**Product:** radio-controlled tracked slope mower, 800 mm cut

**Who needs it and why**
- Contractors and owners of orchards, solar farms and embankments, who now send people with brushcutters on to banks too steep for a ride-on.
- We are a specialist maker selling through dealers, who must service it with ordinary tools and spares from trade stock.

**What it must do**
- Cut 800 mm wide, at 20 to 150 mm, set from the handset.
- Work on banks up to 45 degrees, and stay put there with the power off.
- Mow at 2.5 km/h or more.
- Run at least an hour at full load on one tank of petrol.

**Limits**
- At most 1,400 mm wide, 1,250 mm long and 700 mm high, to pass between rows, ride on a small trailer and go under low branches and panels.
- At most 280 kg.

**Abuse and environment**
- Survive 2,300 N on the middle of its front when it stalls against a tree.
- Survive 1,800 N on the front of the cutting unit, high or low, when it is driven against a stump.
- Rain, dust, wet clippings, and stones in the cut.

**Safety**
- Blade tips at 96.5 m/s at most, and the cutter at rest within 5 s of a stop command.
- Travel stops within a second of losing the radio signal.
- An emergency stop on the machine.

**Volume, cost and maker**
- 300 a year.
- Parts and labour at most 3,200 euros, for a dealer price near 6,500.
- Built in a small steel fabrication shop. No dedicated tool may cost over 3,000 euros, and two fitters do all the assembly.

# The design

**What a 45 degree bank asks**

I plan with 268 kg, the sum of my group estimates; another maker's 800 mm mower weighs 233 kg. On 45 degrees the slope pulls with 268 × 9.81 × sin 45° = 1,860 N. A straight climb also needs a grip coefficient of 1.0, so the tread must bite into the turf. Two abuse cases size the structure: 2,300 N on the front and 1,800 N on the deck.

**Where the deck goes**

A deck ahead of the tracks would add about 850 mm to an undercarriage of 1,104 mm, far over the 1,250 limit. It therefore hangs between the tracks. It measures 848 mm over its skirt bolts and clears the track beams by 10 mm a side, and at the lowest cut the tracks by 6. With 150 mm tracks the machine is 1,188 mm wide over the wheel bolts.

The engine stands on the deck, with the cutter on its crankshaft. An engine on the frame would need a drive that follows 130 mm of lift. The price is a lift that carries about 99 kg. Travel is electric, so only cables and a fuel hose have to follow the lift.

**Keeping the weight low and forward**

I estimate the centre of mass 302 mm ahead of the last road wheel and 275 mm up at a cut of 138 mm. Nose up, it tips at arctan(302/275) = 47.7 degrees. That takes ballast: two blocks of 7 kg, sawn from 120 × 40 mm flat bar and screwed to the front bar. Without them it would tip at 45.0. Moving the five batteries (18 kg) into the rear control box would bring the 47.7 to about 44. Winning that back would take some 21 kg more ballast, and the mass limit leaves 12. So the batteries stand on the deck, two on one side of the engine and three on the other.

The fuel tank hangs on the front of the control box. On top of the box it would block the lid, and standing there its cap would reach 735 mm; here it is at 620. Its roughly 5.1 litres last 1.7 hours at 6.0 kW, taking 0.5 litres per kWh. A weighted pick-up on a limp hose follows the fuel to the low end.

**Driving the tracks**

Eleven teeth at 60 mm pitch move the track 660 mm a turn, an effective radius of 105 mm. The bank asks 1,860 / 2 × 0.105 = 98 N m a side. A 48 V, 1,500 W motor gives 4.8 N m, and through a 40:1 worm at 0.7 efficiency that is 134 N m at 75 rpm, or 3 km/h. A 1,000 W motor is 26 mm shorter, but would give only 90 N m. A 50:1 box would give more torque but only 2.4 km/h. The peak is 200 N m, for short climbs and jams. The worm resists being driven backwards and a spring brake on the motor holds the rest; a planetary gearbox would lean on the brake alone.

At peak torque the track pulls 1.9 kN, and with 1.5 kN of tension the sprocket carries 3.4 kN. It acts 72 mm from the middle of the 12 mm drive plate: 245 N m, or 76 MPa at the front bolt holes. An 8 mm plate would see about 167 MPa there, close to its welds.

The 25 mm shaft is 42CrMo4, without a shoulder. Nuts at both ends, at 150 N m, clamp gearbox hub, a 38 mm spacer and sprocket hub with about 47 kN. A 21 mm core below the keyway would see 110 MPa of shear at 200 N m.

**Running gear without springs**

Each side has four rigid road wheels at 230 mm pitch, carrying about 330 N each. A sprung bogie adds pivots and fitting time that the cost aim can't spare at 3 km/h. The wheels sit inside a beam folded from 4 mm S235, which holds both ends of their M16 axle bolts. Each wheel has two sealed 6004 bearings on a sleeve. The idler slides on a square stem, which a screw pushes forward; it can draw back 40 mm to let the track on. Without a spring, a stone caught in the track loads the idler directly; what its screw and bearings then bear is to be worked out.

**Lifting 970 N evenly**

Two bell cranks a side carry the deck on four hangers. A folded channel ties their upper pins, so front and rear rise together. At the lowest cut, the worst place, each actuator pushes 2 × 243 N × 156 / 88 = 860 N before friction, against 1,500 rated. A single actuator would need 1,720 N and a cross shaft past the engine.

The two actuators aren't synchronised, so one may lead. The posts that steer the deck therefore run in short bronze bushes, bored 21 on a 20 mm post, which let it lean. The limit switches level the deck at the end of the stroke.

An off-centre stump can put all 1,800 N on one post. With 200 mm between bush and foot at the lowest cut that is 360 N m, or 458 MPa. Mild steel would bend; quenched and tempered 42CrMo4, which yields at 750, holds.

**Cutting at the speed limit**

At 2,300 rpm the tips would run at 0.4 m × 241 rad/s = 96.3 m/s with the blades straight out, but the corner of a blade that swings back reaches 403 mm, and 97.1 m/s. The governor is therefore sealed at 2,200 rpm unloaded before release. Two swinging blades of 450 HB wear steel give way to stones. Their two edges are bevelled from opposite faces, so that the leading one lies lowest either way up. Each blade pulls 4.4 kN on a hardened bush seated in the 8 mm bar. The rim is 5 mm steel inside slit rubber flaps, and ends higher over 72 degrees at the rear to let clippings out. A V belt turns a 1,500 W alternator at 1.83 times engine speed.

**What the shop can make**

At 300 a year and with that tooling limit, die castings and large mouldings are out. Frame, beams, deck, cranks and box are sawn tube or laser-cut sheet, folded or rolled, welded in jigs and powder coated. Hubs, sleeves and bushes are turned. The wheel dishes, at 4,800 a year, pay for a simple drawing tool. The square-tube front bar sees at most 2,300 × 674 / 4 = 388 N m, or 92 MPa.

Engine, motors, gearboxes, actuators, tracks, bearings and controllers are bought from trade stock.

**Wires and hoses across a moving deck**

Four 12 V batteries in series give 48 V; a fifth starts the engine and feeds its run relay. Each supply is fused at the battery. Corrugated conduits arch from the box to the deck, with slack for the whole lift, and the fuel hose hangs free in the same way. Keyed plugs let the box come off whole, once the tank's fuel hose is pulled off. A gutter and gasket under the lid lead rain out at the back.

**Building and servicing it**

The deck is completed on a bench, with batteries, alternator, engine, belt and cutter. The chassis, with its ballast, lift and running gear, is lowered over it and the hangers go on. Box, tank and lid follow, and the tracks last. The belt cover splits in two, so it comes off past the cutter hub.

**Check against the brief**

Four changes called for below aren't in the model yet: it still has the 1,500 W alternator with its belt, lead and fuse, actuators without feedback, and blades of our own make, and it lacks the crankshaft brake.

- Cut 800 mm, 20 to 150 mm: met with both edges of the blades. Bevelled from one face, the second edge would cut 4.5 mm higher, and the lowest cut would then be 24.5 mm. Setting the height from the handset is missed in part: it moves the deck, but between the ends of the stroke nothing shows its height or keeps it level. Actuators with position feedback, and a control that reads them, must be fitted.
- 45 degrees: missed as a continuous duty for now. A straight climb needs 98 N m a side, and about a tenth more for rolling drag; the motors' 134 N m covers that, but whether gearboxes and controllers bear it for long is to be worked out. Static tipping is 47.2 degrees nose up at the highest cut, where it would be 44.5 without the ballast, and 52.5 at the lowest. Two degrees are a thin margin, so steep banks are climbed deck down, and the centre of mass is to be measured. Grip, tipping, engine lubrication and brake holding are to be tested. First the engine's permitted tilt must be got from its maker, and the motor brake's rating, which must reach 98 / 40 = 2.5 N m.
- Speed: met on the flat, 75 × 0.66 × 60 / 1,000 = 3 km/h against 2.5; long steep climbs wait for the larger alternator.
- An hour on a tank: missed at full drive, though the petrol lasts about 1.7 by calculation. At 280 kg and 2.5 km/h a 45 degree climb draws 1,940 × 0.69 / (0.7 × 0.85) = 2,250 W, and about a tenth more for rolling drag. The 1,500 W alternator falls 975 W short of that, and the four batteries hold only 576 Wh, which is gone in 576 / 975 = 0.6 hours at best. With both motors at their full 1,500 W, which draws 3,530 W, it is gone in 0.3. The alternator must grow to about 2,500 W, with belt, lead and fuse to match; how the stronger belt drive fits under the engine seat is to be worked out. That covers the climb, but not the motors' full power, which would take 3,530 W; whether the brief's full load means that is to be asked of the buyer. At some 75% efficiency the larger alternator takes 3.3 of the 6.0 kW that the engine gives at 2,200 rpm; whether the cutter can mow with the 2.7 left is to be tested.
- Size: met, 1,188 × 1,104 × 620 mm against 1,400 × 1,250 × 700.
- Mass: open. It is about 268 kg by my group sum, but the brake and the larger alternator must share the 12 kg left; to be weighed.
- Front and deck loads: the front bar and posts hold by calculation, at 92 of 235 and 458 of 750 MPa. The rim and the posts' feet and plates are to be worked out; the welded assembly is to be tested.
- Tip speed: met by calculation at the sealed 2,200 rpm. The corner of a blade that swings back runs at 0.403 m × 230.4 rad/s = 92.8 m/s, which leaves 4% below 96.5 for the governor's overshoot; that is to be measured.
- Cutter stop in 5 s: missed. There is no clutch or blade brake, and I estimate 8 to 10 s. A spring-applied brake on the crankshaft must be added before sale; its torque is to be worked out and the stop timed.
- Signal loss within a second: the receiver has a fail-safe; the time is to be tested.
- Emergency stop: met; it drops the travel contactor and the engine's run relay, though the cutter still coasts until its brake is added.
- Rain, dust and stones: to be tested.
- Service: missed in part. Ordinary tools fit the fasteners, but blades and their bushes are our own parts; a trade-stock blade with its bush must be found.
- Cost: not costed. Before release it must be priced against 3,200 euros, the dishes' drawing tool against 3,000, and the two fitters' hours timed. Trade-stock drives, lead-acid batteries, rigid wheels, the screw tensioner and laser-cut steel serve it.

Another weak spot: the batteries ride on the vibrating deck, where their life is to be tested.

design.py (build123d, millimetres) builds the pieces and their assembly, and ends with product, the parts list, where each made piece names the folder of its shop programs. Its other words: bodies: what moves as one, the first standing still; joins: how the copies of a body hold; joints: a tree, each at 0 in the pose drawn; stops: copies that meet at the end of a range; loops: pins that close a linkage; couples: gears, screws, belts and cables; cables: drawn only; order: each copy with the way it comes from, and how far; show: about six seconds of the product at work; yearly: how many are made in a year; spec: the ratings, loads, sizes and flows of such a product; drives: what moves each axis; tools: tool points with their payload. Part 1 of 4:

FILE: design.py
"""Radio-controlled tracked slope mower, 800 mm cut. The front is -y, the machine's left +x."""
from functools import cache
from math import acos, atan2, cos, degrees, hypot, radians, sin, tan

from build123d import *


SIDES = (1, -1)  # left, right

# Tracks: 150 x 60 x 41 rubber tracks on steel cores
TRACK_X, TRACK_W, LINKS = 500, 150, 41
BAND_T, CORD, TREAD_H = 27, 21, 13
HORN_IN, HORN_OUT, HORN_H = 15, 29, 20
TREAD_FOOT = [(5, -22), (23, -22), (35, -6), (75, -21), (75, 5), (42, 24), (25, 24)]
TREAD_TOP = [(11, -17), (20, -17), (33, 4), (69, -13), (69, 0), (40, 17), (29, 17)]

# Road wheels, idlers and carrier rollers
WHEEL_R, WHEEL_PITCH, WHEEL_FRONT = 68, 230, -324
WHEEL_Z = TREAD_H + BAND_T + WHEEL_R
WHEEL_Y = [WHEEL_FRONT + k * WHEEL_PITCH for k in range(4)]
DISH_T, DISH_BEND, DISH_IN, DISH_H = 3, 6, 34, 25
HUB_D, HUB_BORE, WHEEL_HUB_L, IDLER_HUB_L = 50, 37, 108, 76
BEARING = (20, 42, 12, 27)  # 6004-2RS C3: bore, outside, width, inner ring
ROLLER_BEARING = (12, 28, 8, 17.1)  # 6001-2RS
PRESS, SEAT_PRESS, PLAY = 0.02, 0.01, 0.1  # N7 in a hub, k5 on a sleeve
ROLLER_PRESS, BUSH_PRESS = 0.08, 0.06  # a bearing in acetal, where shoulder and collar shut it in; bronze in aluminium
SEAT_FLOAT = 0.5  # one seat of a steel hub is so much deeper, so that the sleeve alone spaces the bearings
FORK_PLAY = 0.6  # each fork is so much wider than what goes into it, until its bolt draws it in
COLLAR_D, COLLAR_L, COLLAR_LEAD, SLEEVE_D, SLEEVE_BORE = 26, 7.7, 1, 25, 17
IDLER_Y, IDLER_R, IDLER_W, IDLER_TRAVEL = -385, 75, 20, 40
WEB_T = 6
ROLLER_Y, ROLLER_R, ROLLER_W, ROLLER_BORE = 57, 30, 26, 24
ROLLER_COLLAR_D, ROLLER_SLEEVE_D, ROLLER_SLEEVE_BORE = 16, 16, 8.5

# Track beam and what is welded to it
PLATE = 4
BEAM_W, BEAM_TOP, BEAM_LOW, BEAM_FRONT, BEAM_REAR, BEAM_NOSE = 132, 186, 87, -328, 388, 24
BEAM_IN = TRACK_X - BEAM_W / 2
SCALLOP_R, SCALLOP_TOP = 125, 114
GUIDE, GUIDE_WALL, GUIDE_FRONT, GUIDE_REAR, GUIDE_END_T = 48, 3.5, -200, 0, 16
IDLER_Z = BEAM_TOP + GUIDE / 2
FORK_BACK, FORK_TOP, FORK_NOSE, FORK_T, STEM_L, STEM_R, STEM_HOLE = -286, 266, 19, 12, 234, 2.5, (73, 9)
HORN_GAP, HORN_FLOOR = 70, 240  # the notch in the fork's back, which the horns of a sagging track pass
FORK_W = IDLER_HUB_L + 2 * COLLAR_L + FORK_PLAY + 2 * PLATE
STAND_W, STAND_L, STAND_H = 72, 46, 52
ROLLER_COLLAR_L = (STAND_W - ROLLER_W - FORK_PLAY) / 2 - PLATE
TENSION_L = 140
DRIVE_PLATE_T, GUSSET_Y, GUSSET_L, GUSSET_H = 12, (286, 368), 122, 70

# Track drive: NMRV063 worm gearbox, 40:1, under a 110 frame brushless motor
SPROCKET_Y, SPROCKET_Z, SPROCKET_R, TOOTH_R, TEETH = 478, 245, 84, 103, 11
SPROCKET_W, SPROCKET_RIM, SPROCKET_HUB_D, SPROCKET_HUB_L = 15, 70, 46, 44
GEAR_RATIO, WORM_CENTRES, GEAR_FACE, GEAR_HUB, GEAR_TOP = 40, 63, 53, 56, 95
GEAR_SPIGOT, GEAR_PCD, GEAR_THREAD, MOTOR_SPIGOT, MOTOR_PCD = 80, 95, 14, 95, 130
GEAR_SEAT_D, GEAR_SEAT_T = 116, 5
GEAR_X = BEAM_IN - DRIVE_PLATE_T - GEAR_SEAT_T - GEAR_FACE
SHAFT_D, SPACER_D, SHAFT_THREAD, SHAFT_THREAD_L = 25, 38, 16, 30
KEY_W, KEY_H, KEY_DEEP, KEYWAY_OVER, GEAR_KEY_L, SPROCKET_KEY_L = 8, 7, 4, 3.3, 80, 40  # DIN 6885
END_WASHER_D, END_WASHER_T = 40, 6
SHAFT_RELIEF, POST_RELIEF, NECK_RELIEF = (4, 13), (4, 11), (3, 37.8)  # width and diameter behind each thread
MOTOR_R, MOTOR_H, MOTOR_FLANGE = 56, 144, 112

# Main frame
TUBE, TUBE_WALL, TUBE_R = 40, 2.5, 4
RAIL_X, RAIL_Z, FRONT_Y, RAIL_END, CORNER = 337, 336, -394, 400, 77
FRAME_TOP, RAIL_OUT = RAIL_Z + TUBE / 2, RAIL_X + TUBE / 2
BUMPER_HOLES, CORNER_HOLES, CORNER_HOLE_D = (-216, -126, 126, 216), 44, 8
BALLAST = (190, 120, 40)  # a block on each half of the front bar: width, height, thickness
LEG_Y, LEG_LEAN, BRACE_LEAN, BRACE_TOP = (-300, 328), (28, 30), 45, 351
REAR_BAR_Y = RAIL_END - TUBE / 2
RAIL_SLEEVE_D, RAIL_SLEEVE_BORE, RAIL_SLEEVE_L = 16, 9, 44

# Deck lift
CRANK_Y, CRANK_T, CRANK_GAP, CRANK_R = (-250, 111), 5, 68, 19
CRANK_UP, CRANK_BACK, CRANK_HOLE = (-15, 102), (169, 41), (68, 10)  # pins and a spare hole, from the pivot
BRIDGE_AT, BRIDGE_W, BRIDGE_T = 46, 32, 6
CRANK_OUT = RAIL_X + CRANK_GAP / 2
RAIL_BUSH_D, PIVOT_D, LINK_D, LINK_HOLE, LINK_FLANGE, LINK_FLOAT = 22, 16, 16, 10.5, (22, 2), 0.5
CHANNEL_T, CHANNEL_TOP, CHANNEL_LOW, CHANNEL_WEB = 4, 460, 415, (-236, -63)
CHANNEL_W = CRANK_GAP + 2 * (CRANK_T + LINK_FLOAT + CHANNEL_T)
HANGER_DROP, HANGER_W = (-15, -137), 26
ROD_PIN, ACTUATOR_PIN, ROD_D, EYE_W, EYE_GAP = (-240, 432), (165, 421), 20, 16, 17
EYE_OUT = EYE_GAP / 2 + PLATE
ACTUATOR_L = hypot(ROD_PIN[0] - ACTUATOR_PIN[0], ROD_PIN[1] - ACTUATOR_PIN[1])
FOOT_BOLT_Y, FOOT_T, ROD_ACCESS = (204, 236), 5, 16
POST_X, POST_D, POST_TOP, POST_THREAD = 276, 20, 541, 14
POST_FOOT, POST_SOCKET, POST_HOLE, POST_PLATE_W, POST_PLATE_T, SHIM_T = (40, 50), 32, 15, 80, 8, 0.5
BLOCK_W, BLOCK_L, BLOCK_BOLTS, BLOCK_ACCESS, GUIDE_BUSH_D, GUIDE_FLANGE = 60, 62, 44, 14, 25, (32, 4)
GUIDE_BUSH_L, GUIDE_BORE, GUIDE_MOUTH = 10, 21, 1  # short and wide, so that a post can lean 4 degrees in it

# Deck and cutter, drawn at a cutting height of 138
CUT_D, CUT_Z, CUT_RANGE = 800, 138, (20, 150)
DECK_R, DECK_Z, DECK_T, RIM_T, RIM_H = 415, 213, 3, 5, 78
SKIRT_T, SKIRT_LOW, BAND_H, STRIP_T, SKIRT_PARTS, SKIRT_STEP, SKIRT_BOLT_Z = 3, 122, 28, 2, 3, 12, 199
SLIT_TOP = DECK_Z - BAND_H - 4
DISCHARGE = 72  # degrees at the rear where the rim ends above the flaps, and lets the clippings out
SEAT_W, SEAT_Y, SEAT_H = 270, (-125, 262), 40
ENGINE_Z = DECK_Z + SEAT_H
HATCH_W, HATCH_Y, COVER_T, COVER_LAP = 230, (-102, 240), 1.5, 20
HATCH_MID, HATCH_L = sum(HATCH_Y) / 2, HATCH_Y[1] - HATCH_Y[0]
COVER_HOLES = [((HATCH_W + COVER_LAP) / 2, HATCH_MID + y) for y in (-160, 0, 160)] + [(20, HATCH_MID + s * (HATCH_L + COVER_LAP) / 2) for s in SIDES]  # in each half
COVER_BOLTS = [(s * x, y) for s in SIDES for x, y in COVER_HOLES]
ENGINE_PCD, ENGINE_FOOT = 254, 216  # the 10 inch bolt circle of vertical-shaft mower engines
CRANKSHAFT_D, CRANK_KEY, CRANKSHAFT_END = 25.4, 6.35, 168  # 1 inch mower crankshaft, 7/16-20 end thread
ALTERNATOR, ALTERNATOR_EAR, EAR_T, ALTERNATOR_SHAFT, ALTERNATOR_KEY, ALTERNATOR_SLIDE = (40, 199), 68, 12, 17, 5, 26
HOOD_Y, HOOD_Z, HOOD_LIP, HOOD_INSET, CAP_D = (140, 256), 412, 20, 12, 68
HOOD_T = 3  # stiff enough not to sway in step with the engine
HOOD_SCREWS = [(s * (SEAT_W / 2 - HOOD_INSET), y) for s in SIDES for y in (HOOD_Y[0] + HOOD_INSET, HOOD_Y[1] - HOOD_INSET)]
CRANK_KEYWAY_OVER, ALTERNATOR_KEYWAY_OVER, CRANK_KEY_Z, CRANK_KEY_L, CRANK_KEY_DEEP = 3, 2.3, 205, 63.5, 3.6
BELT_Z, PULLEY_W, PULLEY_D = 230, 20, (110, 60)
GROOVE_W, GROOVE_DEEP, GROOVE_ANGLE, BELT_H = 10, 10, 36, 8  # XPZ section
GROOVE_FLOOR = GROOVE_W - 2 * GROOVE_DEEP * tan(radians(GROOVE_ANGLE / 2))
BLADE_T, BLADE_W, BLADE_PIVOT, BLADE_BEVEL = 5, 60, 290, 25
BAR_T, BAR_W, BLADE_BUSH_D, BLADE_SPIGOT, BLADE_BOLT_HOLE, BLADE_FLANGE = 8, 70, 26, 18, 12.5, (40, 3)
BLADE_HEAD, BLADE_WASHER = 26.9, (13, 30, 6)  # ISO 10642 M12 and DIN 7349
BAR_Z = CUT_Z + BLADE_T + LINK_FLOAT
CUTTER_HUB_D, CUTTER_FLANGE, CUTTER_BOLTS = 45, (90, 12), 66
CUTTER_WASHER = (11.9, 23.4, 1.7)  # ASTM F436 7/16, hardened
CYLINDER_TURN, MUFFLER_X, MUFFLER_Y, MUFFLER_Z, GUARD_R, GUARD_L = 43, 16, -324, 92, 46, 340

# Batteries, 12 V 12 Ah. They stand on the deck in a row each side of the engine, low and forward, so that the machine stays upright on 45 degrees
BATTERY, BATTERY_POSTS, POST_H = (151, 98, 95), [(s * 58, -37) for s in SIDES], 5  # plus, minus
ROW_X, ROWS = 195, {1: (2, 47), -1: (3, 22)}  # on each side: how many, and the y of the row's middle
TRAY_T, TRAY_W, TRAY_H, PAD_T, PAD_SQUEEZE = 2, 104, 24, 6, 2
CLAMP_W, CLAMP_H, CLAMP_TAB, CLAMP_BOLT = 40, 25, 28, 18
PAD_GAP, TRAY_Z = PAD_T - PAD_SQUEEZE, DECK_Z + POST_PLATE_T
BATTERY_Z = TRAY_Z + TRAY_T
CLAMP_Z = BATTERY_Z + BATTERY[2] + PAD_GAP

# Control box and fuel tank
SHEET = 1.2
BOX_W, BOX_FRONT, BOX_BACK, BOX_TOP, BOX_LEDGE, BOX_SKIRT = 751, 332, 482, 554, 22, 344
KNEE_Y, SLOPE, LID_SLOPE_L, LIP_L = 433, 58, 93, 18
BOX_BOLT_Y, DRAINS = (360, 386), [(s * 355, 468) for s in SIDES]
VENT, VENT_R, VENT_SLOTS, FAN, FAN_HOLES = (420, 455), (11, 33), 14, 80, 71.5
HINGE_X, HINGE_AXIS, HINGE_SCREWS, LEAF_T = 290, (BOX_FRONT + BOX_LEDGE + 1, BOX_TOP + 3.5), (13, 10), 1.5
STOP_X, KEY_X, METER_X, SWITCH_S, LATCH_S = 200, 130, 60, 40, 57
GUTTER_X, GUTTER_Y, GASKET_W, GASKET_T, GASKET_SQUEEZE = 358, 384, 8, 4, 1.1  # the gutter's inner edges
GUTTER_DEEP = SHEET + GASKET_T - GASKET_SQUEEZE
LIFT_SOCKET, DECK_SOCKET, MOTOR_SOCKET = (358, 422), (218, 400), (130, 445)  # the motors' are in the back wall
SMALL_PLUG, LARGE_PLUG, SOCKET_FLANGE, SOCKET_DEEP = (20, 34), (28, 42), 3, 14  # thread and length
PANEL_D, ISOLATOR_Z, ISOLATOR_DEEP, ISOLATOR_POSTS, AERIAL_AT = 22, 410, 36, (28, 24), (-130, 414)
FLOOR_Z, UNIT_Y = FRAME_TOP + SHEET, 425
BOARD, BOARD_HOLES, BOARD_X, STANDOFF_H = (84, 60, 1.6), (76, 52), (250, 150), 12  # engine, lift
BOARD_IN, BOARD_OUT, BOARD_RADIO, TERMINAL_PITCH = (-28, -23.5), (21, -23.5), (-28, 24.5), 5.08  # first pins
UNITS = {"Contactor": (-76, 62, 46, 46, 52), "Fuse box": (-170, 92, 80, 50, 22), "Converter": (-276, 82, 66, 62, 24)}  # x, stud spacing, size
FUSE_WAYS = [[(18 * (1.5 - k), s * 18) for s in SIDES] for k in range(4)]  # each way's terminals, in and out
RECEIVER_X, CONTROLLER_X, CONTROLLER_Z, CONTROLLER_SCREWS = 66, 110, 400, (140, 50)
TANK_W, TANK_FRONT, TANK_LOW, TANK_TOP = 688, 280, 439, 591
NECK, NECK_D, NECK_BORE, NECK_H = (298, 304), 42, 34, 22
TAP_AT, TAP_SPIGOT, PICKUP = (0, 304), 24, (16, 26)
TANK_STUDS = [(s * 260, z) for s in SIDES for z in (485, 528)]
DIAMOND_X, DIAMOND_PITCH, DIAMOND_REACH, RIB_W, RIB_H, RIB_GAP = 157, 73, 52, 3, 2, 10

# Hexagons by thread: across flats, head, nut, lock nut. Washers: bore, outside, thickness. Clinch nuts: shank, body, height.
HEX = {4: (7, 2.8, 3.2, 5), 5: (8, 3.5, 4.7, 6.2), 6: (10, 4, 5.2, 7), 8: (13, 5.3, 6.8, 9.2), 10: (16, 6.4, 8.4, 11.4), 11.11: (16, 7, 0, 0),
       12: (18, 7.5, 10.8, 14.4), 14: (21, 8.8, 12.8, 17), 16: (24, 10, 14.8, 19.6)}
WASHERS = {6: (6.4, 12, 1.6), 8: (8.4, 16, 1.6), 10: (10.5, 20, 2), 14: (15, 28, 2.5), 16: (17, 30, 3)}
CLINCH = {4: (5.4, 7.9, 2), 6: (8.7, 11, 4)}
CUT, KEEP = Mode.SUBTRACT, Mode.INTERSECT


# ---------------------------------------------------------------- sketches and features

def outline(corners):
    """A polygon of (x, y) or (x, y, corner radius)."""
    with BuildSketch() as sketch:
        with BuildLine():
            Polyline([c[:2] for c in corners], close=True)
        make_face()
        for x, y, radius in (c for c in corners if len(c) == 3):
            fillet(sketch.vertices().sort_by_distance((x, y, 0))[0], radius)
    face = sketch.face()
    return face if face.normal_at().Z > 0 else -face


def wrapped(circles, grow=0):
    """What a band encloses that is drawn taut round circles (x, y, r), listed anticlockwise."""
    on = lambda c, a: (c[0] + (c[2] + grow) * cos(a), c[1] + (c[2] + grow) * sin(a))
    pairs = list(zip(circles, circles[1:] + circles[:1]))
    turns = [atan2(b[1] - a[1], b[0] - a[0]) - acos((a[2] - b[2]) / hypot(b[0] - a[0], b[1] - a[1])) for a, b in pairs]
    with BuildSketch() as sketch:
        with BuildLine():
            for (a, b), turn, then in zip(pairs, turns, turns[1:] + turns[:1]):
                Line(on(a, turn), on(b, turn))
                ThreePointArc(on(b, turn), on(b, turn + (then - turn) % radians(360) / 2), on(b, then))
        make_face()
    return sketch.face()


def folded(path, t, radius=None):
    """The section of a folded sheet: path is its outer face and turns clockwise or anticlockwise at each bend; the metal lies to the right."""
    radius = radius or t
    points = [Vector(p) for p in path]
    ways = [(b - a).normalized() for a, b in zip(points, points[1:])]
    left, right = [], []
    for point, a, b in zip(points, ways[:1] + ways, ways + ways[-1:]):
        other = point + Vector(a.Y + b.Y, -a.X - b.X) * (t / (1 + a.dot(b)))
        turn = a.cross(b).Z
        radii = [(), ()] if abs(turn) < 1e-6 else [(radius + t,), (radius,)] if turn < 0 else [(radius,), (radius + t,)]
        left.append((point.X, point.Y, *radii[0]))
        right.append((other.X, other.Y, *radii[1]))
    return outline(left + right[::-1])


def arch(width, low, top, t):
    """A folded U that opens downward."""
    return folded([(-width / 2, low), (-width / 2, top), (width / 2, top), (width / 2, low)], t)


def tube(size=TUBE, wall=TUBE_WALL):
    with BuildSketch() as sketch:
        RectangleRounded(size, size, TUBE_R)
        RectangleRounded(size - 2 * wall, size - 2 * wall, TUBE_R - wall, mode=CUT)
    return sketch.face()


def block(x, y, z, radius=0, mode=Mode.ADD, plane=Plane.XY):
    """A prism between (from, to) on each axis of the plane, with its upright edges rounded; a single number is a width about 0."""
    x, y, z = ((-v / 2, v / 2) if isinstance(v, (int, float)) else sorted(v) for v in (x, y, z))
    corners = [(x[i], y[j], radius)[:3 if radius else 2] for i, j in ((0, 0), (1, 0), (1, 1), (0, 1))]
    extrude(plane.offset(z[0]) * outline(corners), z[1] - z[0], plane.z_dir, mode=mode)


def rounds(d, z0, z1, at=((0, 0),), mode=Mode.ADD, plane=Plane.XY):
    """Round bosses along the plane's normal."""
    with Locations([Location(plane) * Pos(x, y, (z0 + z1) / 2) for x, y in at]):
        Cylinder(d / 2, abs(z1 - z0), mode=mode)


def holes(d, at=((0, 0),), z=(-1000, 1000), plane=Plane.XY):
    rounds(d, *z, at, CUT, plane)


def turn(profile, mode=Mode.ADD):
    """Revolves (radius, z) about z."""
    revolve(Plane.XZ * outline(profile), Axis.Z, mode=mode)


def ring(count, d, start=0, centre=(0, 0)):
    return [(centre[0] + d / 2 * cos(radians(start + 360 * k / count)), centre[1] + d / 2 * sin(radians(start + 360 * k / count))) for k in range(count)]


def grid(dx, dy, centre=(0, 0)):
    return [(centre[0] + i * dx / 2, centre[1] + j * dy / 2) for i in SIDES for j in SIDES]


def mirrored(half):
    """A profile of (radius, z) for z >= 0, and its image below."""
    return half + [(r, -z) for r, z in half[::-1]]


SIDE, FRONT = Plane.YZ, Plane.XZ  # sketch planes: (y, z) and (x, z)
SLOPE_PLANE = Plane((0, KNEE_Y, BOX_TOP), (1, 0, 0), (0, sin(radians(SLOPE)), cos(radians(SLOPE))))  # its y runs down the lid
WHEELS = [(WHEEL_Y[0], WHEEL_Z, WHEEL_R), (WHEEL_Y[-1], WHEEL_Z, WHEEL_R), (SPROCKET_Y, SPROCKET_Z, SPROCKET_R), (IDLER_Y, IDLER_Z, IDLER_R)]
TOP_RUN = atan2(SPROCKET_Z + SPROCKET_R - IDLER_Z - IDLER_R, SPROCKET_Y - IDLER_Y)
ROLLER_Z = round(IDLER_Z + (ROLLER_Y - IDLER_Y) * tan(TOP_RUN) + (IDLER_R - ROLLER_R) / cos(TOP_RUN), 1)


# ---------------------------------------------------------------- main frame

def mitred_tube(length, start=0, end=0):
    """Frame tube along x from 0; each cut passes through the axis and is turned about z."""
    a, b = (TUBE * tan(radians(v)) for v in (start, end))
    extrude(SIDE.offset(-3 * TUBE) * tube(), length + 6 * TUBE, (1, 0, 0))
    extrude(outline([(-a, -TUBE), (length - b, -TUBE), (length + b, TUBE), (a, TUBE)]), TUBE, both=True, mode=KEEP)


FRONT_BAR_L, CORNER_BAR_L, RAIL_L = 2 * (RAIL_X - CORNER), hypot(CORNER, CORNER), RAIL_END - FRONT_Y - CORNER
REAR_BAR_L, MITRE = 2 * RAIL_X - TUBE, 22.5
RAIL_START = FRONT_Y + CORNER
RAIL_HOLES = {RAIL_BUSH_D + 0.2: CRANK_Y, 9: (-BLOCK_BOLTS / 2, BLOCK_BOLTS / 2)}
RAIL_UPRIGHT_HOLES = FOOT_BOLT_Y + BOX_BOLT_Y


def make_front_bar():
    with BuildPart() as bar:
        mitred_tube(FRONT_BAR_L, MITRE, -MITRE)
        holes(9, [(FRONT_BAR_L / 2 + x, 0) for x in BUMPER_HOLES], plane=FRONT)
        holes(BLOCK_ACCESS, [(FRONT_BAR_L / 2 + x, 0) for x in BUMPER_HOLES], (-TUBE, 0), FRONT)  # the ballast's screws bear on the front wall
    return bar.part


def make_ballast():  # sawn from flat bar; it leaves the middle of the front bar bare, and ends above the deck
    width, height, t = BALLAST
    screws = ring(2, BUMPER_HOLES[3] - BUMPER_HOLES[2])
    with BuildPart() as ballast:
        block(width, (TUBE / 2 - height, TUBE / 2), (0, t), 5, plane=FRONT)
        holes(8, screws, (0, BLOCK_THREAD), FRONT)  # M8
        holes(6.8, screws, (0, BLOCK_THREAD + 5), FRONT)
    return ballast.part


def make_corner_bar():
    with BuildPart() as bar:
        mitred_tube(CORNER_BAR_L, MITRE, -MITRE)
        holes(CORNER_HOLE_D, ring(2, CORNER_HOLES, 0, (CORNER_BAR_L / 2, 0)), (0, TUBE))
    return bar.part


def make_side_rail():
    with BuildPart() as rail:
        mitred_tube(RAIL_L, MITRE)
        for d, places in RAIL_HOLES.items():
            holes(d, [(y - RAIL_START, 0) for y in places], plane=FRONT)
        holes(BLOCK_ACCESS, [(y - RAIL_START, 0) for y in RAIL_HOLES[9]], (0, TUBE), FRONT)  # the guide's screws bear on the inner wall
        holes(RAIL_SLEEVE_D + 0.2, [(y - RAIL_START, 0) for y in RAIL_UPRIGHT_HOLES])
    return rail.part


def make_rear_bar():
    with BuildPart() as bar:
        mitred_tube(REAR_BAR_L)
    return bar.part


def make_rail_sleeve():  # keeps a bolt from crushing the rail
    with BuildPart() as sleeve:
        rounds(RAIL_SLEEVE_D, -RAIL_SLEEVE_L, 0)
        holes(RAIL_SLEEVE_BORE)
    return sleeve.part


def make_rail_cap():
    with BuildPart() as cap:
        block(TUBE - 2, TUBE - 2, (0, STRIP_T), 3)
    return cap.part


# A leg lies along x; its face at +y is the outer one, and begins at the rail's top edge, x = 0.
LEG_L = (FRAME_TOP - BEAM_TOP) / cos(radians(LEG_LEAN[0])) + 23
REAR_LEG_L = (BEAM_IN - DRIVE_PLATE_T - RAIL_OUT) / sin(radians(LEG_LEAN[1])) + TUBE / 2 / tan(radians(LEG_LEAN[1]))
BRACE_L = (TRACK_X - STAND_W / 2 - RAIL_OUT) / sin(radians(BRACE_LEAN))


def leg_notches(lean):
    """The corners of the rail and of the beam, which the leg is milled to sit on."""
    c, s = cos(radians(lean)), sin(radians(lean))
    on_leg = lambda x, z, *r: ((x - RAIL_OUT) * s + (FRAME_TOP - z) * c, TUBE / 2 + (x - RAIL_OUT) * c - (FRAME_TOP - z) * s, *r)
    low, far = FRAME_TOP - TUBE - 0.2, 80  # with a root gap for the weld
    return ([on_leg(RAIL_OUT, low, TUBE_R), on_leg(RAIL_OUT, low + far), on_leg(RAIL_OUT - far, low + far), on_leg(RAIL_OUT - far, low)],
            [on_leg(BEAM_IN, BEAM_TOP, TUBE_R), on_leg(BEAM_IN, BEAM_TOP - far), on_leg(BEAM_IN + far, BEAM_TOP - far), on_leg(BEAM_IN + far, BEAM_TOP)])


def make_front_leg():
    with BuildPart() as leg:
        mitred_tube(LEG_L)
        for notch in leg_notches(LEG_LEAN[0]):
            extrude(outline(notch), TUBE, both=True, mode=CUT)
    return leg.part


def make_rear_leg():
    with BuildPart() as leg:
        mitred_tube(REAR_LEG_L, 0, LEG_LEAN[1] - 90)
        extrude(outline(leg_notches(LEG_LEAN[1])[0]), TUBE, both=True, mode=CUT)
    return leg.part


def make_middle_brace():
    with BuildPart() as brace:
        mitred_tube(BRACE_L, BRACE_LEAN - 90, BRACE_LEAN - 90)
    return brace.part


def bush_profile(d, bore, length, edge=0.5):
    return [(bore / 2 + edge, 0), (d / 2 - edge, 0), (d / 2, edge), (d / 2, length - edge), (d / 2 - edge, length), (bore / 2 + edge, length), (bore / 2, length - edge), (bore / 2, edge)]


def flanged_profile(d, bore, length, flange, edge=0.3):
    """A bush from z = 0 up, with its flange (diameter, thickness) below."""
    return [(bore / 2, -flange[1]), (flange[0] / 2, -flange[1]), (flange[0] / 2, 0), (d / 2, 0), (d / 2, length - edge), (d / 2 - edge, length), (bore / 2 + edge, length), (bore / 2, length - edge)]


def turned(profile):
    with BuildPart() as piece:
        turn(profile)
    return piece.part


PIVOT_L = CRANK_GAP - FORK_PLAY
RAIL_BUSH_L = PIVOT_L - 2 * LINK_FLOAT


def make_rail_bush():
    return turned(bush_profile(RAIL_BUSH_D, PIVOT_D, RAIL_BUSH_L))


# ---------------------------------------------------------------- undercarriage

def make_track_beam():
    straight = BEAM_TOP - 2 * PLATE
    with BuildPart() as beam:
        extrude(FRONT * arch(BEAM_W, BEAM_LOW, BEAM_TOP, PLATE), 450, both=True)
        with BuildSketch(SIDE) as side:
            add(outline([(BEAM_FRONT, BEAM_TOP), (BEAM_FRONT, straight), (BEAM_FRONT - BEAM_NOSE, BEAM_LOW, 18),
                         (BEAM_REAR + BEAM_NOSE, BEAM_LOW, 18), (BEAM_REAR, straight), (BEAM_REAR, BEAM_TOP)]))
            with Locations([(y + WHEEL_PITCH / 2, SCALLOP_TOP - SCALLOP_R) for y in WHEEL_Y[:-1]]):
                Circle(SCALLOP_R, mode=CUT)
            fillet(side.vertices().group_by(Axis.Y)[0].sort_by(Axis.X)[1:-1], 60)
        extrude(amount=BEAM_W, both=True, mode=KEEP)
        holes(16.5, [(y, WHEEL_Z) for y in WHEEL_Y], plane=SIDE)
        block(IDLER_W + 8, (BEAM_FRONT - 20, IDLER_Y + IDLER_TRAVEL + IDLER_R + 4), (straight, BEAM_TOP), 4, CUT)  # room for the idler
    return beam.part


GEAR_BOLTS = ring(4, GEAR_PCD, 45)


def make_drive_plate():
    centre = (SPROCKET_Y, SPROCKET_Z)
    with BuildPart() as plate:
        extrude(SIDE * wrapped([(GUSSET_Y[0], 150, 10), (400, 150, 10), (*centre, 70), (GUSSET_Y[0], BEAM_TOP + GUSSET_H - 4, 10)]), DRIVE_PLATE_T / 2, both=True)
        holes(60, [centre], plane=SIDE)
        holes(9, ring(4, GEAR_PCD, 45, centre), plane=SIDE)
    return plate.part


def make_gear_seat():  # centres the gearbox's spigot
    with BuildPart() as seat:
        rounds(GEAR_SEAT_D, 0, GEAR_SEAT_T)
        holes(GEAR_SPIGOT + 0.4)
        holes(9, GEAR_BOLTS)
    return seat.part


def make_gusset():
    with BuildPart() as gusset:
        extrude(FRONT * outline([(0, 0), (GUSSET_L, 0), (GUSSET_L, 4), (24, GUSSET_H), (0, GUSSET_H)]), PLATE / 2, both=True)
        extrude(FRONT * outline([(34, 14, 3), (84, 14, 3), (34, 48, 3)]), PLATE, both=True, mode=CUT)
    return gusset.part


def make_idler_guide():
    with BuildPart() as guide:
        extrude(SIDE * tube(GUIDE, GUIDE_WALL), GUIDE_REAR - GUIDE_FRONT, (1, 0, 0))
    return guide.part


def make_guide_end():
    with BuildPart() as end:
        block(GUIDE, GUIDE, (0, GUIDE_END_T), TUBE_R)
        holes(16)  # M16
    return end.part


def make_idler_stem():  # square bar; the tension screw bears on its end
    with BuildPart() as stem:
        block(TUBE, TUBE, (0, STEM_L), STEM_R, plane=SIDE)
        holes(STEM_HOLE[1], [(STEM_HOLE[0], 0)], plane=FRONT)
    return stem.part


def make_fork_cheek():
    back, nose, low = FORK_BACK - FORK_T, IDLER_Y - FORK_NOSE - 3, IDLER_Z - TUBE / 2
    with BuildPart() as cheek:
        extrude(SIDE * outline([(back, low), (back, FORK_TOP), (nose, IDLER_Z + FORK_NOSE, 14), (nose, low, 14)]), PLATE / 2, both=True)
        holes(16.5, [(IDLER_Y, IDLER_Z)], plane=SIDE)
    return cheek.part


def make_fork_back():
    with BuildPart() as back:
        block(FORK_W, (FORK_BACK - FORK_T, FORK_BACK), (IDLER_Z - TUBE / 2, FORK_TOP))
        block(HORN_GAP, (HORN_FLOOR, FORK_TOP + 10), 1000, 6, CUT, FRONT)
    return back.part


def make_roller_stand():
    with BuildPart() as stand:
        extrude(FRONT * arch(STAND_W, 0, STAND_H, PLATE), STAND_L / 2, both=True)
    return stand.part


ROLLER_H = ROLLER_Z - BEAM_TOP - STAND_H


def make_roller_fork():
    half, top = STAND_L / 2, ROLLER_H + 13
    with BuildPart() as fork:
        extrude(FRONT * folded([(STAND_W / 2, top), (STAND_W / 2, 0), (-STAND_W / 2, 0), (-STAND_W / 2, top)], PLATE), half, both=True)
        extrude(SIDE * outline([(-half, 0), (half, 0), (half, 22), (11, top, 10), (-11, top, 10), (-half, 22)]), STAND_W, both=True, mode=KEEP)
        holes(8.5, [(0, ROLLER_H)], plane=SIDE)
    return fork.part


def hub_profile(d, bore, length, bearing, press=PRESS, deeper=SEAT_FLOAT, stock=0, edge=0.5):
    """A hub about z = 0 with a bearing seat at each end, of which the lower is deeper; stock is left a side in the seats."""
    seat, end = (bearing[1] - press) / 2, length / 2
    half = lambda deep: [(d / 2, end - edge), (d / 2 - edge, end), (seat + edge, end), (seat - stock, end - edge - stock), (seat - stock, end - deep), (bore / 2, end - deep)]
    return half(bearing[2]) + [(r, -z) for r, z in half(bearing[2] + deeper)[::-1]]


def sleeve_profile(d, bore, hub, collar, bearing, edge=0.3):
    """An axle sleeve whose shoulders space the inner rings; it is a little short, so that the bolt clamps through the collars."""
    seat, end, shoulder = (bearing[0] + SEAT_PRESS) / 2, hub / 2 + collar - 0.3, hub / 2 - bearing[2]
    return mirrored([(d / 2, shoulder), (seat, shoulder), (seat, end - edge), (seat - edge, end), (bore / 2, end)])


WHEEL_HUB = hub_profile(HUB_D, HUB_BORE, WHEEL_HUB_L, BEARING)


def make_wheel_hub():
    return turned(WHEEL_HUB)


IDLER_HUB = hub_profile(HUB_D, HUB_BORE, IDLER_HUB_L, BEARING)


def make_idler_hub():
    return turned(IDLER_HUB)


ROLLER = hub_profile(2 * ROLLER_R, ROLLER_BORE, ROLLER_W, ROLLER_BEARING, ROLLER_PRESS, 0)


def make_carrier_roller():
    return turned(ROLLER)


WHEEL_SLEEVE = sleeve_profile(SLEEVE_D, SLEEVE_BORE, WHEEL_HUB_L, COLLAR_L, BEARING)


def make_wheel_sleeve():
    return turned(WHEEL_SLEEVE)


IDLER_SLEEVE = sleeve_profile(SLEEVE_D, SLEEVE_BORE, IDLER_HUB_L, COLLAR_L, BEARING)


def make_idler_sleeve():
    return turned(IDLER_SLEEVE)


ROLLER_SLEEVE = sleeve_profile(ROLLER_SLEEVE_D, ROLLER_SLEEVE_BORE, ROLLER_W, ROLLER_COLLAR_L, ROLLER_BEARING)


def make_roller_sleeve():
    return turned(ROLLER_SLEEVE)


def collar_profile(d, bore, length, edge=0.3):
    """It is pressed on the sleeve behind its bearing; its outer end leads into the fork."""
    return [(bore / 2 + edge, 0), (d / 2 - edge, 0), (d / 2, edge), (d / 2, length - COLLAR_LEAD), (d / 2 - COLLAR_LEAD, length), (bore / 2 + edge, length), (bore / 2, length - edge), (bore / 2, edge)]


AXLE_COLLAR = collar_profile(COLLAR_D, BEARING[0] - 2 * PRESS, COLLAR_L)


def make_axle_collar():
    return turned(AXLE_COLLAR)


ROLLER_COLLAR = collar_profile(ROLLER_COLLAR_D, ROLLER_BEARING[0] - 2 * PRESS, ROLLER_COLLAR_L)


def make_roller_collar():
    return turned(ROLLER_COLLAR)


def make_wheel_dish():
    with BuildPart() as dish:
        revolve(FRONT * folded([(WHEEL_R, DISH_H), (WHEEL_R, 0), (HUB_D / 2 + PLAY, 0)], DISH_T, DISH_BEND), Axis.Z)
    return dish.part


def make_idler_rim():
    with BuildPart() as rim:
        rounds(2 * IDLER_R, -IDLER_W / 2, IDLER_W / 2)
        holes(HUB_D + 0.3)
    return rim.part


def make_sprocket_rim():
    with BuildPart() as rim:
        with BuildSketch():
            Circle(SPROCKET_R)
            with PolarLocations(0, TEETH):
                add(outline([(SPROCKET_R - 6, -15), (TOOTH_R, -9, 3), (TOOTH_R, 9, 3), (SPROCKET_R - 6, 15)]))
            Circle(SPROCKET_RIM, mode=CUT)
        extrude(amount=SPROCKET_W / 2, both=True)
    return rim.part


def make_sprocket_web():
    with BuildPart() as web:
        rounds(2 * SPROCKET_RIM - 0.4, -WEB_T / 2, WEB_T / 2)
        holes(SPROCKET_HUB_D + 0.3)
        holes(28, ring(6, 96, 30))
    return web.part


def keyway(d, width, over):
    """A keyway toward +x, over deeper than the bore."""
    block((0, d / 2 + over), width, 1000, mode=CUT)


SPROCKET_HUB = bush_profile(SPROCKET_HUB_D, SHAFT_D, SPROCKET_HUB_L, 1)


def make_sprocket_hub():
    with BuildPart() as hub:
        turn(SPROCKET_HUB)
        keyway(SHAFT_D, KEY_W, KEYWAY_OVER)
    return hub.part


def threaded_end(d, shoulder, length, relief, root):
    """(radius, z) from a shoulder over a relief and a thread to its chamfered tip; a negative length runs down."""
    way, edge = (1 if length > 0 else -1), (d - root) / 2
    return [(root / 2, shoulder), (root / 2, shoulder + way * relief), (d / 2, shoulder + way * relief), (d / 2, shoulder + length - way * edge), (root / 2, shoulder + length)]


# The drive shaft lies along z, with z = 0 in the middle of the gearbox. It has no shoulder to notch it:
# its two nuts, at 150 N m, clamp gear hub, spacer and sprocket hub into one, and the spacer takes most of the bending.
SPROCKET_AT = TRACK_X - GEAR_X
SHAFT_ENDS = (1 - GEAR_HUB, SPROCKET_AT + SPROCKET_HUB_L / 2 - 1)
SHAFT_KEYS = ((0, GEAR_KEY_L), (SPROCKET_AT - 1, SPROCKET_KEY_L))
SHAFT = [(0, SHAFT_ENDS[0] - SHAFT_THREAD_L), *threaded_end(SHAFT_THREAD, SHAFT_ENDS[0], -SHAFT_THREAD_L, *SHAFT_RELIEF)[::-1],
         (SHAFT_D / 2 - 1, SHAFT_ENDS[0]), (SHAFT_D / 2 - PRESS, SHAFT_ENDS[0] + 1), (SHAFT_D / 2 - PRESS, SHAFT_ENDS[1] - 1), (SHAFT_D / 2 - 1, SHAFT_ENDS[1]),
         *threaded_end(SHAFT_THREAD, SHAFT_ENDS[1], SHAFT_THREAD_L, *SHAFT_RELIEF), (0, SHAFT_ENDS[1] + SHAFT_THREAD_L)]


def make_drive_shaft():  # from bar that is sold quenched and tempered
    with BuildPart() as shaft:
        turn(SHAFT)
        with BuildSketch(SIDE.offset(SHAFT_D / 2 - KEY_DEEP)):
            for z, length in SHAFT_KEYS:
                with Locations((0, z)):
                    SlotOverall(length, KEY_W, rotation=90)
        extrude(amount=KEY_H, mode=CUT)
    return shaft.part


SHAFT_SPACER = bush_profile(SPACER_D, SHAFT_D + PLAY, SPROCKET_AT - SPROCKET_HUB_L / 2 - GEAR_HUB)


def make_shaft_spacer():
    return turned(SHAFT_SPACER)


def make_end_washer():
    with BuildPart() as washer:
        rounds(END_WASHER_D, 0, END_WASHER_T)
        holes(SHAFT_THREAD + 0.5)
    return washer.part


# ---------------------------------------------------------------- deck lift

def make_crank_plate():
    pins = [(0, 0), CRANK_BACK, CRANK_UP]
    with BuildPart() as plate:
        extrude(SIDE * wrapped([(*pin, CRANK_R) for pin in pins]), CRANK_T / 2, both=True)
        extrude(SIDE * wrapped([(20, 27, 6), (104, 43, 5), (15, 50, 6)]), CRANK_T, both=True, mode=CUT)
        holes(LINK_HOLE, pins[:1], plane=SIDE)
        holes(LINK_D + 0.3, pins[1:], plane=SIDE)
        holes(8, [CRANK_HOLE], plane=SIDE)
        holes(ROD_ACCESS, [(ROD_PIN[0] - CRANK_Y[0], ROD_PIN[1] - RAIL_Z)], plane=SIDE)
    return plate.part


def make_crank_bridge():
    with BuildPart() as bridge:
        block(CRANK_GAP, BRIDGE_T, BRIDGE_W)
    return bridge.part


PIVOT_SLEEVE = bush_profile(PIVOT_D - PLAY, LINK_HOLE, PIVOT_L)


def make_pivot_sleeve():
    return turned(PIVOT_SLEEVE)


LINK_BUSH = flanged_profile(LINK_D, LINK_HOLE, CRANK_T + 2 * LINK_FLOAT, LINK_FLANGE)


def make_link_bush():
    return turned(LINK_BUSH)


UP_PINS = [(y + CRANK_UP[0], RAIL_Z + CRANK_UP[1]) for y in CRANK_Y]
BACK_PINS = [(y + CRANK_BACK[0], RAIL_Z + CRANK_BACK[1]) for y in CRANK_Y]
DECK_PINS = [(y + HANGER_DROP[0], z + HANGER_DROP[1]) for y, z in BACK_PINS]


def make_lift_channel():
    front, rear, edge = UP_PINS[0][0] - 17, UP_PINS[1][0] + 20, CHANNEL_TOP - 2 * CHANNEL_T - 2
    a, b = CHANNEL_WEB
    with BuildPart() as channel:
        extrude(FRONT * arch(CHANNEL_W, CHANNEL_LOW - 30, CHANNEL_TOP, CHANNEL_T), 300, both=True)
        extrude(SIDE * outline([(front, edge, 14), (a, edge), (a, CHANNEL_TOP), (b, CHANNEL_TOP), (b, edge), (rear, edge, 10), (rear, CHANNEL_LOW, 16),
                                (-160, CHANNEL_LOW, 30), (-192, CHANNEL_LOW - 16, 24), (-224, CHANNEL_LOW, 30), (front, CHANNEL_LOW, 16)]), CHANNEL_W, both=True, mode=KEEP)
        holes(LINK_HOLE, UP_PINS, plane=SIDE)
        holes(12, [(56, 430)], plane=SIDE)
        holes(ROD_ACCESS, [ROD_PIN], plane=SIDE)  # lets the rod's screw in
    return channel.part


def make_rod_lug():
    top = CHANNEL_TOP - CHANNEL_T
    with BuildPart() as lug:
        extrude(SIDE * outline([(CHANNEL_WEB[0] + 2, top), (ROD_PIN[0] - 12, ROD_PIN[1] + 8, 10), (ROD_PIN[0] - 12, ROD_PIN[1] - 12, 10),
                                (ROD_PIN[0] + 10, ROD_PIN[1] - 12, 10), (CHANNEL_WEB[0] + 44, top - 4), (CHANNEL_WEB[0] + 44, top)]), PLATE / 2, both=True)
        holes(8.5, [ROD_PIN], plane=SIDE)
    return lug.part


def make_hanger():
    with BuildPart() as hanger:
        extrude(SIDE * wrapped([(0, 0, HANGER_W / 2), (*HANGER_DROP, HANGER_W / 2)]), CRANK_T / 2, both=True)
        holes(LINK_HOLE, [(0, 0), HANGER_DROP], plane=SIDE)
    return hanger.part


def make_actuator_foot():
    with BuildPart() as foot:
        block(TUBE, (ACTUATOR_PIN[0], FOOT_BOLT_Y[1] + 14), (0, FOOT_T), 3)
        holes(9, [(0, y) for y in FOOT_BOLT_Y])
    return foot.part


def make_actuator_ear():
    (y, z), low = ACTUATOR_PIN, FRAME_TOP + FOOT_T
    with BuildPart() as ear:
        extrude(SIDE * outline([(y + 4, low), (FOOT_BOLT_Y[1] - 6, low), (FOOT_BOLT_Y[1] - 6, low + 5), (y + 9, z + 12, 10), (y - 12, z + 12, 10), (y - 12, z - 10, 10)]), PLATE / 2, both=True)
        holes(8.5, [ACTUATOR_PIN], plane=SIDE)
    return ear.part


BLOCK_BACK = RAIL_X - TUBE / 2 - SHIM_T - POST_X  # from the post to the shim on the rail
BLOCK_THREAD = 20


def make_guide_block():
    with BuildPart() as guide:
        block((BLOCK_BACK - BLOCK_L, BLOCK_BACK), BLOCK_W, TUBE)
        holes(GUIDE_BUSH_D)
        chamfer(guide.edges().filter_by(GeomType.CIRCLE).sort_by(Axis.Z)[-1], 0.5)
        holes(8, [(s * BLOCK_BOLTS / 2, 0) for s in SIDES], (BLOCK_BACK - BLOCK_THREAD, BLOCK_BACK), SIDE)  # M8
        holes(6.8, [(s * BLOCK_BOLTS / 2, 0) for s in SIDES], (BLOCK_BACK - BLOCK_THREAD - 5, BLOCK_BACK), SIDE)
    return guide.part


def make_block_shim():  # left out or doubled until both posts run free in the welded frame
    with BuildPart() as shim:
        block(BLOCK_W, TUBE - 2 * TUBE_R, (0, SHIM_T), 2)
        holes(9, ring(2, BLOCK_BOLTS))
    return shim.part


# The bushes only steer the deck. They let it roll while one actuator leads, until the limit switches level it at the end of the stroke.
GUIDE_BUSH = [(GUIDE_BORE / 2 + GUIDE_MOUTH, -GUIDE_FLANGE[1]), *flanged_profile(GUIDE_BUSH_D + BUSH_PRESS, GUIDE_BORE, GUIDE_BUSH_L, GUIDE_FLANGE, 0.5)[1:6],
              (GUIDE_BORE / 2 + GUIDE_MOUTH, GUIDE_BUSH_L), (GUIDE_BORE / 2, GUIDE_BUSH_L - GUIDE_MOUTH), (GUIDE_BORE / 2, GUIDE_MOUTH - GUIDE_FLANGE[1])]


def make_guide_bush():
    return turned(GUIDE_BUSH)


POST_L, POST_THREAD_L, POST_STUD_L = POST_TOP - DECK_Z - POST_PLATE_T - POST_FOOT[1] + POST_SOCKET, 22, 52
GUIDE_POST = [(0, -POST_STUD_L), *threaded_end(POST_THREAD, 0, -POST_STUD_L, *POST_RELIEF)[::-1], (POST_D / 2 - 0.5, 0), (POST_D / 2, 0.5),
              (POST_D / 2, POST_L - 0.5), (POST_D / 2 - 0.5, POST_L), *threaded_end(POST_THREAD, POST_L, POST_THREAD_L, *POST_RELIEF), (0, POST_L + POST_THREAD_L)]


def make_guide_post():  # from bright bar that is sold quenched and tempered
    return turned(GUIDE_POST)


def foot_profile(d, length, edge=0.5):
    socket, floor = (POST_D + PLAY) / 2, length - POST_SOCKET
    return [(POST_HOLE / 2 + edge, 0), (d / 2 - edge, 0), (d / 2, edge), (d / 2, length - edge), (d / 2 - edge, length),
            (socket + edge, length), (socket, length - edge), (socket, floor), (POST_HOLE / 2, floor), (POST_HOLE / 2, edge)]


def make_post_foot():  # its socket takes the post's bending, the thread below only draws it home
    return turned(foot_profile(*POST_FOOT))


def make_post_plate():  # carries a knock on the deck from the post's foot to the engine's seat and the lift rail
    with BuildPart() as plate:
        block((SEAT_W / 2 - POST_X, CRANK_OUT - POST_X), POST_PLATE_W, (0, POST_PLATE_T))
        holes(POST_HOLE)
    return plate.part


# ---------------------------------------------------------------- deck and cutter

def make_deck_top():
    with BuildPart() as top:
        rounds(2 * DECK_R, -DECK_T, 0)
        block(HATCH_W, HATCH_Y, 20, 12, CUT)
        holes(CLINCH[6][0], COVER_BOLTS)
        holes(POST_HOLE + 1, ring(2, 2 * POST_X))
    return top.part


SKIRT_SPAN = 360 / SKIRT_PARTS
SKIRT_BOLTS = [(k + 0.5) * SKIRT_STEP - SKIRT_SPAN / 2 for k in range(round(SKIRT_SPAN / SKIRT_STEP))]  # degrees from the middle of a part
SKIRT_TURNS = [k * SKIRT_SPAN - 90 for k in range(SKIRT_PARTS)]
RIM_GAP = 0.1  # degrees left for the seam's weld


def hoop(inner, t, z0, z1, span):
    """A rolled strip about z, with its middle on +x."""
    revolve(Rot(0, 0, -span / 2) * (FRONT * outline([(inner, z0), (inner + t, z0), (inner + t, z1), (inner, z1)])), Axis.Z, span)


def radial(shape, angles, z):
    """Cuts the sketch through a hoop at each angle."""
    extrude([Rot(0, 0, a) * Pos(DECK_R - 10, 0, z) * (SIDE * shape) for a in angles], 20, mode=CUT)


def circle(d):
    return Face(Wire.make_circle(d / 2))


RIM_BOLTS = [a + b + 90 for b in SKIRT_TURNS for a in SKIRT_BOLTS]  # the rim's middle is at the front


def make_deck_rim():
    with BuildPart() as rim:
        hoop(DECK_R - RIM_T, RIM_T, DECK_Z - DECK_T - RIM_H, DECK_Z - DECK_T, 360 - RIM_GAP)
        extrude(outline([(0, 0), *ring(1, 4 * DECK_R, 180 - DISCHARGE / 2), *ring(1, 4 * DECK_R, 180 + DISCHARGE / 2)]), SLIT_TOP, (0, 0, 1), mode=CUT)
        radial(circle(7), RIM_BOLTS, SKIRT_BOLT_Z)
    return rim.part


def make_skirt():
    with BuildPart() as skirt:
        hoop(DECK_R, SKIRT_T, SKIRT_LOW, DECK_Z, SKIRT_SPAN - 0.4)
        radial(circle(7), SKIRT_BOLTS, SKIRT_BOLT_Z)
        radial(outline([(-1.5, -80), (1.5, -80), (1.5, 0), (-1.5, 0)]), [a + SKIRT_STEP / 2 for a in SKIRT_BOLTS[:-1]], SLIT_TOP)
    return skirt.part


def make_skirt_band():
    with BuildPart() as band:
        hoop(DECK_R + SKIRT_T, STRIP_T, DECK_Z - BAND_H, DECK_Z, SKIRT_SPAN - 0.4)
        radial(circle(7), SKIRT_BOLTS, SKIRT_BOLT_Z)
        radial(wrapped([(-7, 0, 3), (7, 0, 3)]), [a + SKIRT_STEP / 2 for a in SKIRT_BOLTS[:-1]], SKIRT_BOLT_Z)
    return band.part


ENGINE_BOLTS = ring(4, ENGINE_PCD, 45)
ALTERNATOR_BOLTS = [(ALTERNATOR[0] + s * ALTERNATOR_EAR, ALTERNATOR[1]) for s in SIDES]

def make_engine_seat():
    (a, b), bend = SEAT_Y, 2 * DECK_T
    with BuildPart() as seat:
        extrude(FRONT.offset(-a - bend - 2) * arch(SEAT_W, -SEAT_H, 0, DECK_T), b - a - 2 * bend - 4, (0, 1, 0))
        extrude(SIDE * folded([(a, -SEAT_H), (a, 0), (b, 0), (b, -SEAT_H)], DECK_T), SEAT_W / 2 - bend - 2, both=True)
        holes(60)
        holes(9, ENGINE_BOLTS)
        with BuildSketch():  # the alternator slides back to tension the belt; the slots hold its coach bolts against turning
            with Locations(ALTERNATOR_BOLTS):
                SlotCenterToCenter(ALTERNATOR_SLIDE, 9, rotation=90)
            with Locations(ALTERNATOR):
                SlotCenterToCenter(ALTERNATOR_SLIDE, 30, rotation=90)
        extrude(amount=-DECK_T, mode=CUT)
    return seat.part


def make_belt_cover():  # one of two halves, which come off past the cutter hub
    with BuildPart() as cover:
        block((0.5, HATCH_W / 2 + COVER_LAP), (HATCH_Y[0] - COVER_LAP, HATCH_Y[1] + COVER_LAP), COVER_T, 4)
        holes(CUTTER_HUB_D + 5)
        holes(6.6, COVER_HOLES)
    return cover.part


def make_lift_rail():
    (a, z), (b, _), web = *DECK_PINS, DECK_Z + 28
    with BuildPart() as rail:
        extrude(SIDE * outline([(a - 30, DECK_Z), (b + 16, DECK_Z, 12), (b + 16, z + 16, 14), (b - 20, z + 16, 14), (b - 50, web, 20),
                                (a + 50, web, 20), (a + 20, z + 16, 14), (a - 16, z + 16, 14)]), CRANK_T / 2, both=True)
        holes(LINK_D + 0.3, DECK_PINS, plane=SIDE)
    return rail.part


def make_hood_wall():
    top = HOOD_Z - HOOD_T
    with BuildPart() as wall:
        extrude(FRONT * folded([(-HOOD_LIP, top), (HOOD_T, top), (HOOD_T, DECK_Z)], HOOD_T), (HOOD_Y[1] - HOOD_Y[0]) / 2, both=True)
        holes(5.5, [(x - SEAT_W / 2, y - sum(HOOD_Y) / 2) for x, y in HOOD_SCREWS[:2]])
    return wall.part


def make_hood_plate():
    with BuildPart() as plate:
        block(SEAT_W + 2 * HOOD_T, HOOD_Y, (-HOOD_T, 0), 4)
        holes(CAP_D + 8, [ALTERNATOR])
        holes(5.5, HOOD_SCREWS)
    return plate.part


def pulley_profile(d, bore):
    return mirrored([(d / 2 - GROOVE_DEEP, GROOVE_FLOOR / 2), (d / 2, GROOVE_W / 2), (d / 2, PULLEY_W / 2 - 0.5), (d / 2 - 0.5, PULLEY_W / 2), (bore / 2 + 0.5, PULLEY_W / 2), (bore / 2, PULLEY_W / 2 - 0.5)])


def make_engine_pulley():
    with BuildPart() as pulley:
        turn(pulley_profile(PULLEY_D[0], CRANKSHAFT_D))
        keyway(CRANKSHAFT_D, CRANK_KEY, CRANK_KEYWAY_OVER)
    return pulley.part


def make_alternator_pulley():
    with BuildPart() as pulley:
        turn(pulley_profile(PULLEY_D[1], ALTERNATOR_SHAFT))
        keyway(ALTERNATOR_SHAFT, ALTERNATOR_KEY, ALTERNATOR_KEYWAY_OVER)
    return pulley.part


CUTTER_HUB_L = BELT_Z - PULLEY_W / 2 - BAR_Z - BAR_T - CUTTER_FLANGE[1]
CUTTER_HUB = flanged_profile(CUTTER_HUB_D, CRANKSHAFT_D, CUTTER_HUB_L, CUTTER_FLANGE, 1)
CUTTER_HOLES = ring(2, CUTTER_BOLTS)


def make_cutter_hub():
    with BuildPart() as hub:
        turn(CUTTER_HUB)
        keyway(CRANKSHAFT_D, CRANK_KEY, CRANK_KEYWAY_OVER)
        holes(10, CUTTER_HOLES)  # M10
    return hub.part


def make_blade_bar():
    with BuildPart() as bar:
        extrude(wrapped([(-BLADE_PIVOT, 0, 26), (0, -5, BAR_W / 2 + 5), (BLADE_PIVOT, 0, 26), (0, 5, BAR_W / 2 + 5)]), BAR_T, (0, 0, 1))
        holes(11.5)
        holes(11, CUTTER_HOLES)
        holes(BLADE_SPIGOT, ring(2, 2 * BLADE_PIVOT))
    return bar.part


BLADE_L = (CUT_D ** 2 / 4 - BLADE_W ** 2 / 4) ** 0.5 - BLADE_PIVOT  # its corners sweep the cutting circle
BLADE_LAND = 0.5


def make_blade():
    half, run = BLADE_W / 2, (BLADE_T - BLADE_LAND) / tan(radians(BLADE_BEVEL))
    with BuildPart() as blade:
        extrude(outline([(-half, -half, 24), (BLADE_L, -half), (BLADE_L, half), (-half, half, 24)]), BLADE_T, (0, 0, 1))
        holes(BLADE_BUSH_D + 0.4)
        for s, land, face in ((-1, BLADE_LAND, BLADE_T), (1, BLADE_T - BLADE_LAND, 0)):  # two edges, bevelled from opposite faces: the leading one lies lowest either way up
            extrude(SIDE * outline([(s * half, land), (s * half, face), (s * (half - run), face)]), 2 * BLADE_L, both=True, mode=CUT)
    return blade.part


def blade_bush_profile(flange, low, skid=2, edge=0.5):
    """The blade swings on its journal, its spigot carries the pull into the bar, and its flange shields the screw's sunk head."""
    shoulder, spigot, bore = BLADE_T + LINK_FLOAT, BLADE_SPIGOT / 2 - PRESS, BLADE_BOLT_HOLE / 2
    top = shoulder + BAR_T - edge
    return [(BLADE_HEAD / 2, -low), (flange / 2 - skid, -low), (flange / 2, skid - low), (flange / 2, 0), (BLADE_BUSH_D / 2, 0), (BLADE_BUSH_D / 2, shoulder),
            (spigot, shoulder), (spigot, top - edge), (spigot - edge, top), (bore, top), (bore, BLADE_HEAD / 2 - bore - low)]


BLADE_BUSH = blade_bush_profile(*BLADE_FLANGE)


def make_blade_bush():  # hardened
    return turned(BLADE_BUSH)


# ---------------------------------------------------------------- battery rows (along y, about their middle)

def row_length(count):
    """Between the two ends."""
    return count * BATTERY[0] + 2 * PAD_GAP


def row_tray(count):
    with BuildPart() as tray:
        extrude(FRONT * folded([(TRAY_W / 2, TRAY_H), (TRAY_W / 2, 0), (-TRAY_W / 2, 0), (-TRAY_W / 2, TRAY_H)], TRAY_T), row_length(count) / 2, both=True)
        holes(8, ring(2, row_length(count) - 30, 90))  # drains
    return tray.part


def make_battery_tray():
    return row_tray(ROWS[1][0])


def make_long_tray():
    return row_tray(ROWS[-1][0])


def make_tray_end():  # stands on the deck, shields the battery from the exhaust, and carries the clamp on its tab
    top = CLAMP_Z - DECK_Z
    shoulder = top - 3 * DECK_T
    with BuildPart() as end:
        extrude(SIDE * folded([(0, 0), (0, top), (CLAMP_TAB, top)], DECK_T), CLAMP_W / 2, both=True)
        block(TRAY_W, (0, DECK_T), (0, shoulder))
        holes(CLINCH[6][0], [(0, CLAMP_BOLT)])
    return end.part


def row_clamp(count):
    with BuildPart() as clamp:
        extrude(FRONT * folded([(CLAMP_W / 2, CLAMP_H), (CLAMP_W / 2, 0), (-CLAMP_W / 2, 0), (-CLAMP_W / 2, CLAMP_H)], DECK_T), row_length(count) / 2 + CLAMP_TAB, both=True)
        holes(7, ring(2, row_length(count) + 2 * CLAMP_BOLT, 90))
    return clamp.part


def make_battery_clamp():
    return row_clamp(ROWS[1][0])


def make_long_clamp():
    return row_clamp(ROWS[-1][0])


TOP_PAD, END_PAD = (140, 28, 4), (80, 60, 4)  # length, width, corner radius


def foam_pad(length, width, radius):
    with BuildPart() as pad:
        block(length, width, (-PAD_T, 0), radius)
    return pad.part


def make_battery_pad():
    return foam_pad(*TOP_PAD)


def make_end_pad():
    return foam_pad(*END_PAD)


# ---------------------------------------------------------------- control box and tank

def on_slope(s, depth=0):
    """(y, z) at s down the lid's slope and depth under its outer face."""
    point = SLOPE_PLANE.from_local_coords((0, s, -depth))
    return point.Y, point.Z


LIP_S = (BOX_BACK - KNEE_Y + SHEET * sin(radians(SLOPE))) / cos(radians(SLOPE))
HINGE_HOLES = [[(s * HINGE_X + i * HINGE_SCREWS[0], HINGE_AXIS[0] + leaf * HINGE_SCREWS[1]) for s in SIDES for i in SIDES] for leaf in (-1, 1)]
CONTROLLER_HOLES = [p for s in SIDES for p in grid(*CONTROLLER_SCREWS, (s * CONTROLLER_X, CONTROLLER_Z))]
BOX_BOLTS = [(s * RAIL_X, y) for s in SIDES for y in BOX_BOLT_Y]
FAN_SCREWS = grid(FAN_HOLES, FAN_HOLES, VENT)
